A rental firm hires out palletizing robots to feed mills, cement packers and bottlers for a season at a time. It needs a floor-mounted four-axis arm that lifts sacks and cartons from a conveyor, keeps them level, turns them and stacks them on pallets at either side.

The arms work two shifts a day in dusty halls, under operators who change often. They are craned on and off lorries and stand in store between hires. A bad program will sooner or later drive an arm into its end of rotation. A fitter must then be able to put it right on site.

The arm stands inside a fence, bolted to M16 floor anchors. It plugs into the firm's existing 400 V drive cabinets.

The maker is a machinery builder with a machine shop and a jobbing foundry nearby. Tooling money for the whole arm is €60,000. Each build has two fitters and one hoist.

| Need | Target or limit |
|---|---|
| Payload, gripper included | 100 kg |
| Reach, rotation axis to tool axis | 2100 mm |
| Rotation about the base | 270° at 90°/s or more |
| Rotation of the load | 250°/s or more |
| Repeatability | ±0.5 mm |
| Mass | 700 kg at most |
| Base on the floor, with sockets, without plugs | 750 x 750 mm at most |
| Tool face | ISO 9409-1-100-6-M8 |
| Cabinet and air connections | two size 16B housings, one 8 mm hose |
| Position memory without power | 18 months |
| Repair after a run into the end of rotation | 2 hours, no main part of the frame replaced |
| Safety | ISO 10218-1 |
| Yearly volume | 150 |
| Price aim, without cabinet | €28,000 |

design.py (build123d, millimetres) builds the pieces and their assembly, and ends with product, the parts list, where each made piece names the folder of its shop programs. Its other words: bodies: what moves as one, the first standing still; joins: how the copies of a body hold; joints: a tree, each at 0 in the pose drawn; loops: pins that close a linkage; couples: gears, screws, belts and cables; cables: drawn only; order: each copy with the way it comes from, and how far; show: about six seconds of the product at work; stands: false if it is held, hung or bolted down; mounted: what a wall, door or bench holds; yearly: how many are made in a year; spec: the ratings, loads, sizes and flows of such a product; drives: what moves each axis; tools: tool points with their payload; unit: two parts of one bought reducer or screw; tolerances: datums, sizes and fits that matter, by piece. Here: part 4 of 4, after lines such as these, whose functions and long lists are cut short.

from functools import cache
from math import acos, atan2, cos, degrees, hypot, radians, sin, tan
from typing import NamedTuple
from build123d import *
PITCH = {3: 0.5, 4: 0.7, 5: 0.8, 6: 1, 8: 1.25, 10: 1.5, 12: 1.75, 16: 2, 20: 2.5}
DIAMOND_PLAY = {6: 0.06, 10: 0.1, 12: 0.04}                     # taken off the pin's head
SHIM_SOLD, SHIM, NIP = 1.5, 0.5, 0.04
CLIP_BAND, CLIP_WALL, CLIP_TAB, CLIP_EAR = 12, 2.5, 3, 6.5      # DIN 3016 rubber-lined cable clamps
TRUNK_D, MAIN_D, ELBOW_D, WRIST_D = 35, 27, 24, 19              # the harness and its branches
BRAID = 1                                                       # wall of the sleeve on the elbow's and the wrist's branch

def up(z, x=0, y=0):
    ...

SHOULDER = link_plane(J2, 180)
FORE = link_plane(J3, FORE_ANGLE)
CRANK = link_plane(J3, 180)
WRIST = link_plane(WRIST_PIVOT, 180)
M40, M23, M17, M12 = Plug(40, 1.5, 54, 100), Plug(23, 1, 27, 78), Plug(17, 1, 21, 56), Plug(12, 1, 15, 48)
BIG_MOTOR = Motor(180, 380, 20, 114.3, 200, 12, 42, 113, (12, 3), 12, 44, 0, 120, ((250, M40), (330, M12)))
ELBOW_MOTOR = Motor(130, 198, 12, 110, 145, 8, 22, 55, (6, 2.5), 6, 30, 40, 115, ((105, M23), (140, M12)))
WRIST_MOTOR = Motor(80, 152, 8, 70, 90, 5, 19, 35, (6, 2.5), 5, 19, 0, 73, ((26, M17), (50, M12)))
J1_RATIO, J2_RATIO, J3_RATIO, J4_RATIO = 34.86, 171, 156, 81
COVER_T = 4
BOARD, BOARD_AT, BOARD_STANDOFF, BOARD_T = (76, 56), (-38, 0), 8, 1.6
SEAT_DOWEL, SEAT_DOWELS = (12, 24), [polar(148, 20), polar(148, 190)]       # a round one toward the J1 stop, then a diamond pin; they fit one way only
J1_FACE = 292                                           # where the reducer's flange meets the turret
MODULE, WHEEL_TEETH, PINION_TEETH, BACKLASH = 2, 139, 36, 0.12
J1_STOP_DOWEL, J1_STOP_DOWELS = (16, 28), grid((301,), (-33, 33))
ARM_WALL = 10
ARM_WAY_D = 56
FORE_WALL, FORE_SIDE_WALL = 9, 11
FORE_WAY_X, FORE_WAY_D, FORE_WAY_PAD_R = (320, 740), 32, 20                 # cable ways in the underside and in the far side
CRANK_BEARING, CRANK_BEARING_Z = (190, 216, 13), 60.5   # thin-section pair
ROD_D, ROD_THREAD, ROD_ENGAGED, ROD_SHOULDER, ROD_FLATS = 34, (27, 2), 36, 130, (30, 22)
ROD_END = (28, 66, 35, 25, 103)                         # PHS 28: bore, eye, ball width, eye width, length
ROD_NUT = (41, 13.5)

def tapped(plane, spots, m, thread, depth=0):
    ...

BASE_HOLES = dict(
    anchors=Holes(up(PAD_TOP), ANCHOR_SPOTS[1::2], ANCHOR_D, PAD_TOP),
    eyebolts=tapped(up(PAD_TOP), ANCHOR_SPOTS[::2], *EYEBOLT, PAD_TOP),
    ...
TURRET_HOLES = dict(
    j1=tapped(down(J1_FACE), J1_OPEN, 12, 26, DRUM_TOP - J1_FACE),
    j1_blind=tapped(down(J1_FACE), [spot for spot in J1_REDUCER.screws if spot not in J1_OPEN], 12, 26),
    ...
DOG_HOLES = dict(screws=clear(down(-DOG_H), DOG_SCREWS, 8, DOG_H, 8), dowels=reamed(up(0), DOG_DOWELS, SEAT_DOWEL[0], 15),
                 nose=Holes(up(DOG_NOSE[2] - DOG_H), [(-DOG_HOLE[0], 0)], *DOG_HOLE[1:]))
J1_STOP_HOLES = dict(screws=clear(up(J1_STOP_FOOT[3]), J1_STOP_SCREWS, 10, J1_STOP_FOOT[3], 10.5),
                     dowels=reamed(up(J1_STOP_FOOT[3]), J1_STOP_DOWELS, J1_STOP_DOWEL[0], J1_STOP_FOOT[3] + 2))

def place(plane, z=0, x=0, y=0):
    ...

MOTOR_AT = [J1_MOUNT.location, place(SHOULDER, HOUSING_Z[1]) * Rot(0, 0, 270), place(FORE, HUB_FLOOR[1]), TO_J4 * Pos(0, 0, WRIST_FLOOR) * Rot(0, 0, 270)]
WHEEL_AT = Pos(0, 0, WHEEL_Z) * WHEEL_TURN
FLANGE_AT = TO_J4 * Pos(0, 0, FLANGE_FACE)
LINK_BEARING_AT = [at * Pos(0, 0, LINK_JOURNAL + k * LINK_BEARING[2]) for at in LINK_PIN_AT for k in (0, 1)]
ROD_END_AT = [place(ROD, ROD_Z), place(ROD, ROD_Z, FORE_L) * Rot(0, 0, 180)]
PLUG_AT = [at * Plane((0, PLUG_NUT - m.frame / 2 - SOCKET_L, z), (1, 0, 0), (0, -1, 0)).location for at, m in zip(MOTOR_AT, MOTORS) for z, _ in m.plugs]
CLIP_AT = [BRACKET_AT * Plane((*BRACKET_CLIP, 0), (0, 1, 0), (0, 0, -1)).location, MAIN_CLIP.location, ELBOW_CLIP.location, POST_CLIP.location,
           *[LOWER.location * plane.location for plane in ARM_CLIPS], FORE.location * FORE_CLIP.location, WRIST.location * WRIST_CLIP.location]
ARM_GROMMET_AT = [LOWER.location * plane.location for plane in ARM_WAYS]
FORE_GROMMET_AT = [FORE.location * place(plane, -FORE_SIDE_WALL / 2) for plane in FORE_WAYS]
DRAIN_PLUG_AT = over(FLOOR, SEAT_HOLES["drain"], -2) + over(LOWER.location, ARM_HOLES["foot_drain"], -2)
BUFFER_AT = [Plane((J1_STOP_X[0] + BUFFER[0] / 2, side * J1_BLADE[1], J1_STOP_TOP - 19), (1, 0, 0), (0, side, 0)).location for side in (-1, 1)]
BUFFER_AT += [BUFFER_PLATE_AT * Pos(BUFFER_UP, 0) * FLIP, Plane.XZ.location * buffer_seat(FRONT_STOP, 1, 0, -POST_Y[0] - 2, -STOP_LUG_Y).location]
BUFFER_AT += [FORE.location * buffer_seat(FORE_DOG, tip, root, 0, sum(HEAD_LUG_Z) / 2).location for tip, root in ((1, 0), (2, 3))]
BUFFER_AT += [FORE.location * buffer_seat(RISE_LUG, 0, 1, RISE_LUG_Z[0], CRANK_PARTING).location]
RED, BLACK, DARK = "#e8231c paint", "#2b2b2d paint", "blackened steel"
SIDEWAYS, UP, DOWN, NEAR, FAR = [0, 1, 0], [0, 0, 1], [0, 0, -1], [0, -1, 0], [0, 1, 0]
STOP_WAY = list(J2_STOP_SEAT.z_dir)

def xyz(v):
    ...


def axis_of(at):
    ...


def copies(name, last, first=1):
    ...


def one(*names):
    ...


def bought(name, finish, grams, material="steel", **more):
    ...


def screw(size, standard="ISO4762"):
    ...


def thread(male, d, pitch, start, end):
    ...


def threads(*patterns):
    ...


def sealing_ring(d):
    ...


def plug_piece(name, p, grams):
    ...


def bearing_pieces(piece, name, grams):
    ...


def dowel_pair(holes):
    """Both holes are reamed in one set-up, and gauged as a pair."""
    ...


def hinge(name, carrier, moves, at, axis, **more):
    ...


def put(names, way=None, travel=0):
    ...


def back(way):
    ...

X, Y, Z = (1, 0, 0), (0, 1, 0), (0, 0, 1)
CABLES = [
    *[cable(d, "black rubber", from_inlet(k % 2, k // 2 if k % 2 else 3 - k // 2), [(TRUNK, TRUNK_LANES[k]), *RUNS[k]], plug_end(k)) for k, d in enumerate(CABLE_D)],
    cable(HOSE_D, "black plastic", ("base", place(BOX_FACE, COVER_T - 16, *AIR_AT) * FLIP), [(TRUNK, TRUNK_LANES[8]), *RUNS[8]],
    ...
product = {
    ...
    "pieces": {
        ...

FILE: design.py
        **bearing_pieces("Crank", "sealed thin-section angular-contact ball bearing 190 x 216 x 13", 620),
        **bearing_pieces("Link", "tapered roller bearing 32004, 20 x 42 x 15, one of a matched pair", 100),
        **bearing_pieces("Wrist", "tapered roller bearing 32006, 30 x 55 x 17", 170),
        "Rod end": bought("rod end PHS 28, M27 x 2 (one right-hand, one left-hand)", "black paint", 720,
                          threads=[thread(False, *ROD_THREAD, (ROD_END[4], 0, 0), (ROD_END[4] - ROD_ENGAGED - 12, 0, 0))]),
        "Rod end ball": bought("rod end PHS 28, M27 x 2 (one right-hand, one left-hand)", "steel", 160),
        "Rod nut": bought("thin nut M27 x 2 (one right-hand, one left-hand)", DARK, 90, threads=[thread(False, *ROD_THREAD, (0, 0, 0), (0, 0, ROD_NUT[1]))]),
        "Tube seal": bought("radial shaft seal 80 x 100 x 10", "black rubber", 45, "rubber NBR"),
        "Wrist seal": bought("radial shaft seal 40 x 62 x 7", "black rubber", 18, "rubber NBR"),
        "Link seal": bought("grease seal G 25 x 35 x 4", "black rubber", 3, "rubber NBR"),
        **{name: sealing_ring(m.ring) for name, m in (("Main motor ring", BIG_MOTOR), ("J3 motor ring", ELBOW_MOTOR), ("J4 motor ring", WRIST_MOTOR))},
        "Hub ring": sealing_ring(CRANK_BEARING[0]),
        **{f"{name} shim": bought(f"laminated shim ring {size}, peeled from {SHIM_SOLD} thick", "steel", grams)
           for name, size, grams in (("Inner", "190 x 198", 9), ("Outer", "208 x 216", 10), ("Link", "36 x 42", 1.4), ("Wrist", "13 x 27", 1.6))},
        "Rod spacer": bought("support washer DIN 988 28 x 40 x 2", DARK, 10),
        **{f"{name} cable clamp": bought(f"rubber-lined cable clamp DIN 3016, {d} x {CLIP_BAND}", "zinc steel", 0.6 * d)
           for name, d in (("Trunk", TRUNK_D), ("Main", MAIN_D), ("Elbow", ELBOW_D))},
        "Wrist cable clamp": bought(f"releasable cable strap {CLIP_BAND} wide with an M5 eye, drawn tight to {WRIST_D}", "black plastic", 4, "PA6"),
        "Arm grommet": bought(f"slit cable grommet, bore {ELBOW_D - 1}, for a hole of {ARM_WAY_D} in a wall of {ARM_WALL}", "black rubber", 45, "rubber NBR"),
        "Forearm grommet": bought(f"slit cable grommet, bore {WRIST_D - 2 * BRAID - 1}, for a hole of {FORE_WAY_D} in a wall of {FORE_SIDE_WALL}", "black rubber", 15, "rubber NBR"),
        **{name: {"bought": f"ISO2338 {d}x{length}", "finish": "steel"} for name, (d, length) in {
            "Seat dowel": SEAT_DOWEL, "Dog dowel": SEAT_DOWEL, "Stop dowel": J1_STOP_DOWEL}.items()},
        **{name: bought(f"diamond locating pin {d} x {2 * d}, hardened and ground, shank p6, head {d - DIAMOND_PLAY[d]:g}", "steel", grams) for name, d, grams in (
            ("Seat pin", SEAT_DOWEL[0], 17), ("Case dowel", 10, 10), ("Output dowel", 10, 10), ("J4 dowel", 6, 2))},
        "Earth lug": bought("ring terminal M6 for 6 mm2, toothed", "nickel", 3, "copper"),
        "Link washer": bought("large washer ISO 7093 M8", DARK, 6),
        "Rod washer": bought("large washer ISO 7093 M12", DARK, 22),
        "Grease nipple": bought("grease nipple M8", "zinc steel", 5, threads=[thread(True, 8, PITCH[8], (0, 0, 0), (0, 0, -6))]),

        "Air union": bought("push-in bulkhead union M12 for 8 mm hose", "nickel", 20, "brass", threads=[thread(True, 12, PITCH[12], (0, 0, 0), (0, 0, -16))]),
        "Union nut": {"bought": "ISO4035 M12"},
        "Inlet": bought("heavy-duty connector, bulkhead housing size 16B, coded for power, 690 V: six 70 A and six 16 A contacts with earth", "grey paint", 300, "aluminium"),
        "Signal inlet": bought("heavy-duty connector, bulkhead housing size 16B, coded for signals, 160 V: 48 contacts of 10 A", "grey paint", 260, "aluminium"),
        "Motor plug": plug_piece("power plug M40, 630 V 70 A", M40, 380),
        "J3 plug": plug_piece("power plug M23, 630 V 30 A", M23, 130),
        "J4 plug": plug_piece("power plug M17, 630 V 14 A", M17, 55),
        "Encoder plug": plug_piece("shielded signal plug M12, 8 poles, 30 V 2 A", M12, 25),
        "Backup cell": bought("lithium thionyl chloride cell, size C, 3.6 V 8.5 Ah, in a holder with lead and plug", "black plastic", 65, "PP"),
        "Standoff": bought("hexagon standoff M3 x 8, male and female", "brass", 2, "brass",
                           threads=[thread(True, 3, PITCH[3], (0, 0, 0), (0, 0, -COVER_T)), *threads(tapped(up(BOARD_STANDOFF), [(0, 0)], 3, 6, 6))]),
        # Screws are class 12.9 and go in with medium threadlocker; plugs, nipples and the wrist's air union with thread sealant.
        **{name: screw(size) for name, size in {
            "Seat screw": "M8x20", "Inlet screw": "M4x8", "Cover screw": "M5x12", "Board screw": "M3x6", "Cell screw": "M3x6", "J1 stop screw": "M10x20",
            "J1 output screw": "M16x55", "J1 case screw": "M12x45", "Wheel screw": "M8x25", "Main motor screw": "M12x35", "Dog screw": "M8x50",
            "J2 stop screw": "M12x35", "Buffer screw": "M10x25", "J2 gear screw": "M12x80", "J2 case screw": "M12x50", "Foot screw": "M10x65", "Foot bolt": "M16x80",
            "Head screw": "M12x60", "J3 gear screw": "M6x50", "J3 case screw": "M10x40", "Hub screw": "M6x20", "J3 motor screw": "M8x20",
            "Ring screw": "M5x12", "Link screw": "M8x16", "Rod screw": "M12x20", "J4 gear screw": "M5x50", "J4 case screw": "M6x25",
            "J4 motor screw": "M5x16", "Flange screw": "M6x25", "Bracket screw": "M6x16", "Earth screw": "M6x10", "Trunk clamp screw": "M5x8",
            "Clamp screw": "M5x10"}.items()},
        **{name: screw(size, "ISO10642") for name, size in {
            "Link cap screw": "M4x10", "Pin screw": "M4x12", "Shaft screw": "M5x16", "Wrist cap screw": "M12x40", "Pinion screw": "M12x40"}.items()},
        **{name: screw(size, "ISO4026") for name, size in {"Port plug": "M8x8", "Grease plug": "M10x10", "Drain plug": "M12x12"}.items()},
    },
    "bodies": {
        "base": one("Base"),
        "turret": one("Turret", "J1 reducer case", "J1 case ring", "Wheel bearing outer", "Tube seal", "J1 dog", "J2 stop", "Buffer plate", "J2 reducer case", "J2 case ring")
        + copies("J1 case screw", 9) + copies("Main motor", 2) + copies("Main motor ring", 2) + copies("Main motor screw", 8) + copies("Dog screw", 4) + copies("Dog dowel", 2)
        + one("Main cable clamp") + copies("Elbow cable clamp", 2) + copies("Clamp screw", 3) + copies("Case dowel", 2) + copies("Buffer", 4, 3) + copies("Buffer screw", 2)
        + copies("J2 stop screw", 2) + copies("Grease nipple", 2) + copies("J2 case screw", 16) + copies("Motor plug", 2) + copies("Encoder plug", 2) + copies("Pin screw", 8, 5)
        + copies("Link bearing inner", 4, 3) + ["Link pin-2", "Link washer-2", "Link screw-2"],
        "J1 wheel": one("J1 centre gear", "J1 wheel", "Wheel bearing inner") + copies("Wheel screw", 6),
        "J1 rotor": one("Main rotor", "J1 pinion", "Pinion washer", "Pinion screw"),
        "J2 rotor": ["Main rotor-2"] + one("J2 input gear", "J2 gear screw"),
        "lower arm": one("Lower arm", "J2 reducer output", "J3 reducer output", "J2 output ring", "J3 output ring", "Grease plug") + copies("Arm grommet", 2)
        + copies("Foot screw", 18) + copies("Foot bolt", 6) + copies("Head screw", 12) + copies("Output dowel", 3, 2) + ["Drain plug-2"]
        + copies("Elbow cable clamp", 4, 3) + copies("Clamp screw", 5, 4),
        "forearm": one("Forearm", "J3 reducer case", "J3 case ring", "Elbow hub", "J3 motor", "J3 motor ring", "Inner ring", "Hub ring", "Inner shim", "J3 plug")
        + ["Case dowel-3", "Elbow cable clamp-5", "Clamp screw-6", "Encoder plug-3"] + copies("Port plug", 2) + copies("Forearm grommet", 2) + copies("Buffer", 7, 5)
        + copies("J3 case screw", 12) + copies("Hub screw", 12) + copies("J3 motor screw", 4) + copies("Crank bearing inner", 2) + copies("Ring screw", 8)
        + copies("Wrist bearing outer", 2) + copies("Wrist seal", 2),
        "J3 rotor": one("J3 rotor", "J3 input gear", "J3 gear screw"),
        "bell crank": one("Bell crank", "Outer ring", "Outer shim", "Rod spacer", "Link pin", "Link washer", "Link screw", "Rod pin", "Rod end ball", "Rod washer", "Rod screw")
        + copies("Crank bearing outer", 2) + copies("Ring screw", 16, 9) + copies("Link bearing inner", 2) + copies("Pin screw", 4) + copies("Pin screw", 12, 9),
        "rear link": one("Rear link") + copies("Link bearing outer", 4) + copies("Link cap", 2) + copies("Link cap screw", 8) + copies("Link seal", 2) + copies("Link shim", 2),
        "upper rod": one("Upper rod") + copies("Rod end", 2) + copies("Rod nut", 2),
        "wrist": one("Wrist", "Wrist shaft", "Wrist shim", "Wrist cap", "Wrist cap screw", "Wrist cable clamp", "J4 reducer case", "J4 case ring", "J4 dowel", "J4 motor",
                     "J4 motor ring", "J4 plug")
        + ["Rod pin-2", "Rod end ball-2", "Rod washer-2", "Rod screw-2", "Rod spacer-2", "Air union-2", "Grease nipple-3", "Clamp screw-7", "Encoder plug-4"]
        + copies("Pin screw", 16, 13) + copies("Wrist bearing inner", 2) + copies("Shaft screw", 6) + copies("J4 case screw", 8) + copies("J4 motor screw", 4),
        "J4 rotor": one("J4 rotor", "J4 input gear", "J4 gear screw"),
        "flange": one("Tool flange", "J4 reducer output", "J4 output ring") + copies("Flange screw", 12) + ["J4 dowel-2", "Port plug-3"],
    },
    "joins": [["Cable tube-1", "Reducer seat-1", "press"], ["Tube seal-1", "Turret-1", "press"], ["Wheel bearing inner-1", "J1 wheel-1", "press"],
              ["Wrist shaft-1", "Wrist-1", "press"], ["Seat dowel-1", "Base-1", "press"], ["Seat pin-1", "Base-1", "press"],
              *[[pad, seat, "glue"] for pad, seat in zip(copies("Buffer", 7), one("J1 stop", "J1 stop", "Buffer plate", "Turret", "Forearm", "Forearm", "Forearm"))],
              *[[copy, f"{seat}-1", "press"] for name, seat in (
                  ("Wrist seal", "Forearm"), ("Wrist bearing outer", "Forearm"), ("Link seal", "Rear link"), ("Arm grommet", "Lower arm"), ("Forearm grommet", "Forearm"),
                  ("Stop dowel", "Base"), ("Dog dowel", "J1 dog")) for copy in copies(name, 2)],
              *[[pin, seat, "press"] for pin, seat in zip(copies("Case dowel", 3) + copies("Output dowel", 3) + copies("J4 dowel", 2), one(
                  "Turret", "Turret", "Forearm", "J1 reducer output", "J2 reducer output", "J3 reducer output", "Wrist", "J4 reducer output"))]],
    "joints": [
        hinge("J1", "base", "turret", (0, 0, J1_FACE), UP, range=[-160, 160]),
        hinge("J2", "turret", "lower arm", SHOULDER.origin, SIDEWAYS, range=[-93, 27]),
        # The controller also keeps J2 + J3 under 46 degrees, with the forearm 10 degrees above level; 3 degrees further its rise lug meets the bell crank.
        # It keeps J2 + J3 over -90 degrees, with the forearm 36 degrees past plumb, so that the J4 motor stays clear of the forearm.
        hinge("J3", "lower arm", "forearm", FORE.origin, SIDEWAYS, range=[-6, 104]),
        hinge("J4", "wrist", "flange", FLANGE_AT, UP, range=[-360, 360]),
        hinge("crank pivot", "forearm", "bell crank", place(CRANK, CRANK_BEARING_Z + CRANK_BEARING[2]), SIDEWAYS),
        hinge("link pivot", "turret", "rear link", LINK_BEARING_AT[3], SIDEWAYS),
        hinge("wrist pivot", "forearm", "wrist", WRIST.origin, SIDEWAYS),
        hinge("rod pivot", "bell crank", "upper rod", ROD_END_AT[0], SIDEWAYS),
        hinge("J1 wheel", "turret", "J1 wheel", WHEEL_AT, UP),
        hinge("J1 rotor", "turret", "J1 rotor", MOTOR_AT[0], UP),
        hinge("J2 rotor", "turret", "J2 rotor", MOTOR_AT[1], SIDEWAYS),
        hinge("J3 rotor", "forearm", "J3 rotor", MOTOR_AT[2], SIDEWAYS),
        hinge("J4 rotor", "wrist", "J4 rotor", MOTOR_AT[3], UP)],
    "loops": [{"between": ["rear link", "bell crank"], "at": xyz(LINK_BEARING_AT[1]), "axis": SIDEWAYS},
              {"between": ["upper rod", "wrist"], "at": xyz(ROD_END_AT[1]), "axis": SIDEWAYS}],
    "couples": [
        {"follows": "J1 wheel", "drive": "J1", "ratio": -J1_RATIO, "between": ["J1 centre gear-1", "J1 reducer output-1"], "unit": True},
        {"follows": "J1 rotor", "drive": "J1 wheel", "ratio": -WHEEL_TEETH / PINION_TEETH, "between": ["J1 pinion-1", "J1 wheel-1"]},
        *[{"follows": f"{j} rotor", "drive": j, "ratio": ratio, "between": [f"{j} input gear-1", f"{j} reducer output-1"], "unit": True}
          for j, ratio in (("J2", J2_RATIO), ("J3", -J3_RATIO), ("J4", J4_RATIO))]],
    # rated and peak: the lesser of the reducer's rating and of motor x ratio x 0.8
    "drives": [{"joint": "J1", "by": ["Main motor-1", "Main rotor-1"], "rated": 1960, "peak": 4900, "speed": 110, "brake": True},
               {"joint": "J2", "by": ["Main motor-2", "Main rotor-2"], "rated": 3136, "peak": 7840, "speed": 90, "brake": True},
               {"joint": "J3", "by": ["J3 motor-1", "J3 rotor-1"], "rated": 1435, "peak": 3580, "speed": 110, "brake": True},
               {"joint": "J4", "by": ["J4 motor-1", "J4 rotor-1"], "rated": 155, "peak": 412, "speed": 300, "brake": True}],
    "tools": [{"on": "Tool flange-1", "at": xyz(FLANGE_AT), "payload_kg": 100}],
    "tolerances": {piece: {"features": dowel_pair(holes)} for piece, holes in (
        ("Turret", TURRET_HOLES["dog_dowels"]), ("J1 dog", DOG_HOLES["dowels"]), ("Base", BASE_HOLES["stop_dowels"]), ("J1 stop", J1_STOP_HOLES["dowels"]))},
    "cables": CABLES,
    "order": [
        # The turret stands upside down in a turning fixture until the base is on: a straight driver reaches the J1 output screws through the base's open bottom.
        put("Turret-1"), put("Tube seal-1", DOWN, 110), put("Case dowel-1", DOWN, 45),
        # The centre gear comes loose with its reducer. It stands on the press's table while the bearing, which covers the wheel's screws, is pressed on.
        {"group": "J1 wheel", "steps": [put("J1 centre gear-1"), put("J1 wheel-1", UP, 20), put(copies("Wheel screw", 6), UP, 50),
                                        put(one("Wheel bearing inner", "Wheel bearing outer"), UP, 20)]},
        {"group": "J1 gearing", "steps": [put(one("J1 reducer case", "J1 reducer output")), put("J1 case ring-1", UP, 30),
                                          put(one("J1 output ring", "Output dowel"), DOWN, 15), put("@J1 wheel", UP, 70)]},
        put("@J1 gearing", DOWN, 100), put(copies("J1 case screw", 9), DOWN, 110),
        {"group": "dog", "steps": [put("J1 dog-1"), put(copies("Dog dowel", 2), UP, 20)]}, put("@dog", DOWN, 30), put(copies("Dog screw", 4), DOWN, 60),
        {"group": "base", "steps": [put("Base-1"), put(one("Seat dowel", "Seat pin") + copies("Stop dowel", 2), UP, 40), put("Reducer seat-1", UP, 30), put(copies("Seat screw", 16), UP, 100),
                                    put("Cable tube-1", UP, 90), put("Drain plug-1", axis_of(DRAIN_PLUG_AT[0]), 20),
                                    put("J1 stop-1", UP, 40), put(copies("J1 stop screw", 4), UP, 90), put("Buffer-1", NEAR, 10), put("Buffer-2", FAR, 10)]},
        put("@base", DOWN, 190), put(copies("J1 output screw", 9), DOWN, 60),
        {"group": "J1 motor", "steps": [put(one("Main motor", "Main rotor")), put("J1 pinion-1", DOWN, 120), put("Pinion washer-1", DOWN, 20), put("Pinion screw-1", DOWN, 45)]},
        put("Main motor ring-1", UP, 10), put("@J1 motor", UP, 140), put(copies("Main motor screw", 4), UP, 40), put("Grease nipple-1", UP, 10),
        {"group": "J2 stop", "steps": [put("J2 stop-1"), put("Buffer plate-1", back(STOP_WAY), 10), put(copies("Buffer screw", 2), STOP_WAY, 40), put("Buffer-3", back(STOP_WAY), 10)]},
        put("@J2 stop", NEAR, 60), put(copies("J2 stop screw", 2), STOP_WAY, 50), put("Buffer-4", axis_of(BUFFER_AT[3]), 10), put("Case dowel-2", NEAR, 50),
        {"group": "J2 reducer", "steps": [put(one("J2 reducer case", "J2 reducer output", "J2 input gear")), put("J2 case ring-1", FAR, 80),
                                          put(["J2 output ring-1", "Output dowel-2"], NEAR, 15)]},
        put("@J2 reducer", NEAR, 150), put(copies("J2 case screw", 16), NEAR, 60),
        put("Main motor ring-2", FAR, 10), put(["Main motor-2", "Main rotor-2"], FAR, 120), put(copies("Main motor screw", 8, 5), FAR, 40), put("J2 gear screw-1", NEAR, 110),
        put("Grease nipple-2", FAR, 15),
        {"group": "lower arm", "steps": [put("Lower arm-1"), put("Drain plug-2", axis_of(DRAIN_PLUG_AT[1]), 20)]},
        put("@lower arm", NEAR, 60), put(copies("Foot screw", 18) + copies("Foot bolt", 6), NEAR, 180),
        {"group": "J3 reducer", "steps": [put(one("J3 reducer case", "J3 reducer output", "J3 input gear")), put("J3 case ring-1", FAR, 40),
                                          put(["J3 output ring-1", "Output dowel-3"], NEAR, 15)]},
        {"group": "crank", "steps": [put("Bell crank-1"), put(one("Crank bearing inner", "Crank bearing outer"), FAR, 35), put(["Crank bearing inner-2", "Crank bearing outer-2"], FAR, 20),
                                     put("Outer shim-1", FAR, 10), put("Outer ring-1", FAR, 10), put(copies("Ring screw", 16, 9), FAR, 20)]},
        {"group": "elbow", "steps": [
            put("Forearm-1"), *[step for k, side in ((1, FAR), (2, NEAR)) for step in (
                put([f"Wrist bearing inner-{k}", f"Wrist bearing outer-{k}"], side, 30), put(f"Wrist seal-{k}", side, 15))],
            put("Port plug-2", xyz(FORE.y_dir), 20), put("Case dowel-3", NEAR, 50), put("@J3 reducer", NEAR, 140), put(copies("J3 case screw", 12), NEAR, 70),
            *[put(f"Buffer-{k + 1}", axis_of(BUFFER_AT[k]), 10) for k in (4, 5, 6)],
            put("Hub ring-1", FAR, 20), put("Elbow hub-1", FAR, 40), put(copies("Hub screw", 12) + ["Port plug-1"], FAR, 70),
            put("@crank", FAR, 40), put("Inner shim-1", FAR, 10), put("Inner ring-1", FAR, 10), put(copies("Ring screw", 8), FAR, 20),
            put("J3 motor ring-1", FAR, 70), put(one("J3 motor", "J3 rotor"), FAR, 125), put(copies("J3 motor screw", 4), FAR, 80), put("J3 gear screw-1", NEAR, 80)]},
        put("@elbow", FAR, 50), put(copies("Head screw", 12) + ["Grease plug-1"], NEAR, 90),
        {"group": "J4 reducer", "steps": [put(one("J4 reducer case", "J4 reducer output", "J4 input gear")), put("J4 case ring-1", UP, 50),
                                          put(["J4 output ring-1", "J4 dowel-2"], DOWN, 10)]},
        {"group": "wrist", "steps": [
            put("Wrist-1"), put("J4 dowel-1", DOWN, 10), put("@J4 reducer", DOWN, 50), put(copies("J4 case screw", 8), DOWN, 60), put("J4 motor ring-1", UP, 15),
            put(one("J4 motor", "J4 rotor"), UP, 50), put(copies("J4 motor screw", 4), UP, 20), put("J4 gear screw-1", DOWN, 80),
            put("Tool flange-1", DOWN, 10), put(copies("Flange screw", 12) + ["Port plug-3"], DOWN, 40), put(["Air union-2", "Grease nipple-3"], FAR, 25),
            put("Wrist cable clamp-1", UP, 10), put("Clamp screw-7", UP, 35)]},
        put("@wrist", xyz(FORE.x_dir), 120), put("Wrist shaft-1", NEAR, 170), put(copies("Shaft screw", 6), NEAR, 20),
        put("Wrist shim-1", FAR, 20), put("Wrist cap-1", FAR, 55), put("Wrist cap screw-1", FAR, 45),
        {"group": "link", "steps": [put("Rear link-1"), put("Link seal-1", FAR, 10), put("Link seal-2", NEAR, 10),
                                    *[put([f"Link bearing inner-{n}", f"Link bearing outer-{n}"], side, 45) for n, side in enumerate((NEAR, NEAR, FAR, FAR), 1)]]},
        put("@link", list(X), 80),
        *[step for k, side in ((1, NEAR), (2, FAR)) for step in (
            put(f"Link pin-{k}", back(side), 75), put(copies("Pin screw", 4 * k, 4 * k - 3), back(side), 15),
            put(f"Link washer-{k}", side, 15), put(f"Link screw-{k}", side, 30), put(f"Link shim-{k}", side, 15),
            put(f"Link cap-{k}", side, 15), put(copies("Link cap screw", 4 * k, 4 * k - 3), side, 15))],
        put(copies("Rod pin", 2), NEAR, 85), put(copies("Pin screw", 16, 9), NEAR, 15), put(copies("Rod spacer", 2), FAR, 40),
        {"group": "rod", "steps": [put("Upper rod-1"), put("Rod nut-1", back(xyz(FORE.x_dir)), 55), put("Rod nut-2", xyz(FORE.x_dir), 55),
                                   put(one("Rod end", "Rod end ball"), back(xyz(FORE.x_dir)), 45), put(["Rod end-2", "Rod end ball-2"], xyz(FORE.x_dir), 45)]},
        put("@rod", FAR, 50), put(copies("Rod washer", 2), FAR, 10), put(copies("Rod screw", 2), FAR, 25),
        # The harness goes in last, with its bracket and the connector plate.
        {"group": "bracket", "steps": [put("Cable bracket-1"), put("Trunk cable clamp-1", DOWN, 10), put("Trunk clamp screw-1", DOWN, 45)]},
        put("@bracket", list(X), 150), put(copies("Bracket screw", 2), list(X), 160), put("Earth lug-1", list(X), 85), put("Earth screw-1", list(X), 95),
        {"group": "panel", "steps": [put("Connector plate-1"), put(one("Inlet", "Signal inlet"), list(X), 25), put(copies("Inlet screw", 8), list(X), 35),
                                     put("Air union-1", list(X), 25), put("Union nut-1", back(X), 20)]},
        put("@panel", list(X), 25), put(copies("Cover screw", 8), list(X), 15),
        *[put(name, axis_of(at), 20) for name, at in zip(copies("Arm grommet", 2) + copies("Forearm grommet", 2), ARM_GROMMET_AT + FORE_GROMMET_AT)],
        *[step for k, name in enumerate(one("Main cable clamp") + copies("Elbow cable clamp", 5), 1) for step in (
            put(name, axis_of(CLIP_AT[k]), 10), put(f"Clamp screw-{k}", axis_of(CLIP_AT[k]), 35))],
        *[put(name, axis_of(at), 14) for name, at in zip(copies("Motor plug", 2) + one("J3 plug", "J4 plug") + copies("Encoder plug", 4), PLUG_AT[::2] + PLUG_AT[1::2])],
        {"group": "backup", "steps": [put("Battery cover-1"), put(copies("Standoff", 4), NEAR, 10), put("Backup board-1", NEAR, 10), put(copies("Board screw", 4), NEAR, 10),
                                      put("Backup cell-1", NEAR, 10), put(copies("Cell screw", 2), NEAR, 35)]},
        put("@backup", FAR, 40), put(copies("Cover screw", 14, 9), FAR, 15)],
    "show": [{"move": {"J2": -48, "J3": 38}, "seconds": 1.1}, {"move": {"J2": -8, "J3": 30}, "seconds": 0.9},
             {"move": {"J1": 100, "J4": -180}, "seconds": 1.4}, {"move": {"J2": -70, "J3": 78}, "seconds": 1.2},
             {"move": {"J2": -20, "J3": 35}, "seconds": 0.9}, {"move": {"J1": 0, "J2": 0, "J3": 0, "J4": 0}, "seconds": 1.4}],
    "stands": False,            # it is slung by four M20 eyebolts in its base; eight M16 anchors, which belong to the site, hold it down inside a fence
    "mounted": ["Base-1"],
    "spec": {"grams": 600000, "volts": 400, "mates": [["Tool flange-1", "PCD 100"]]},
}
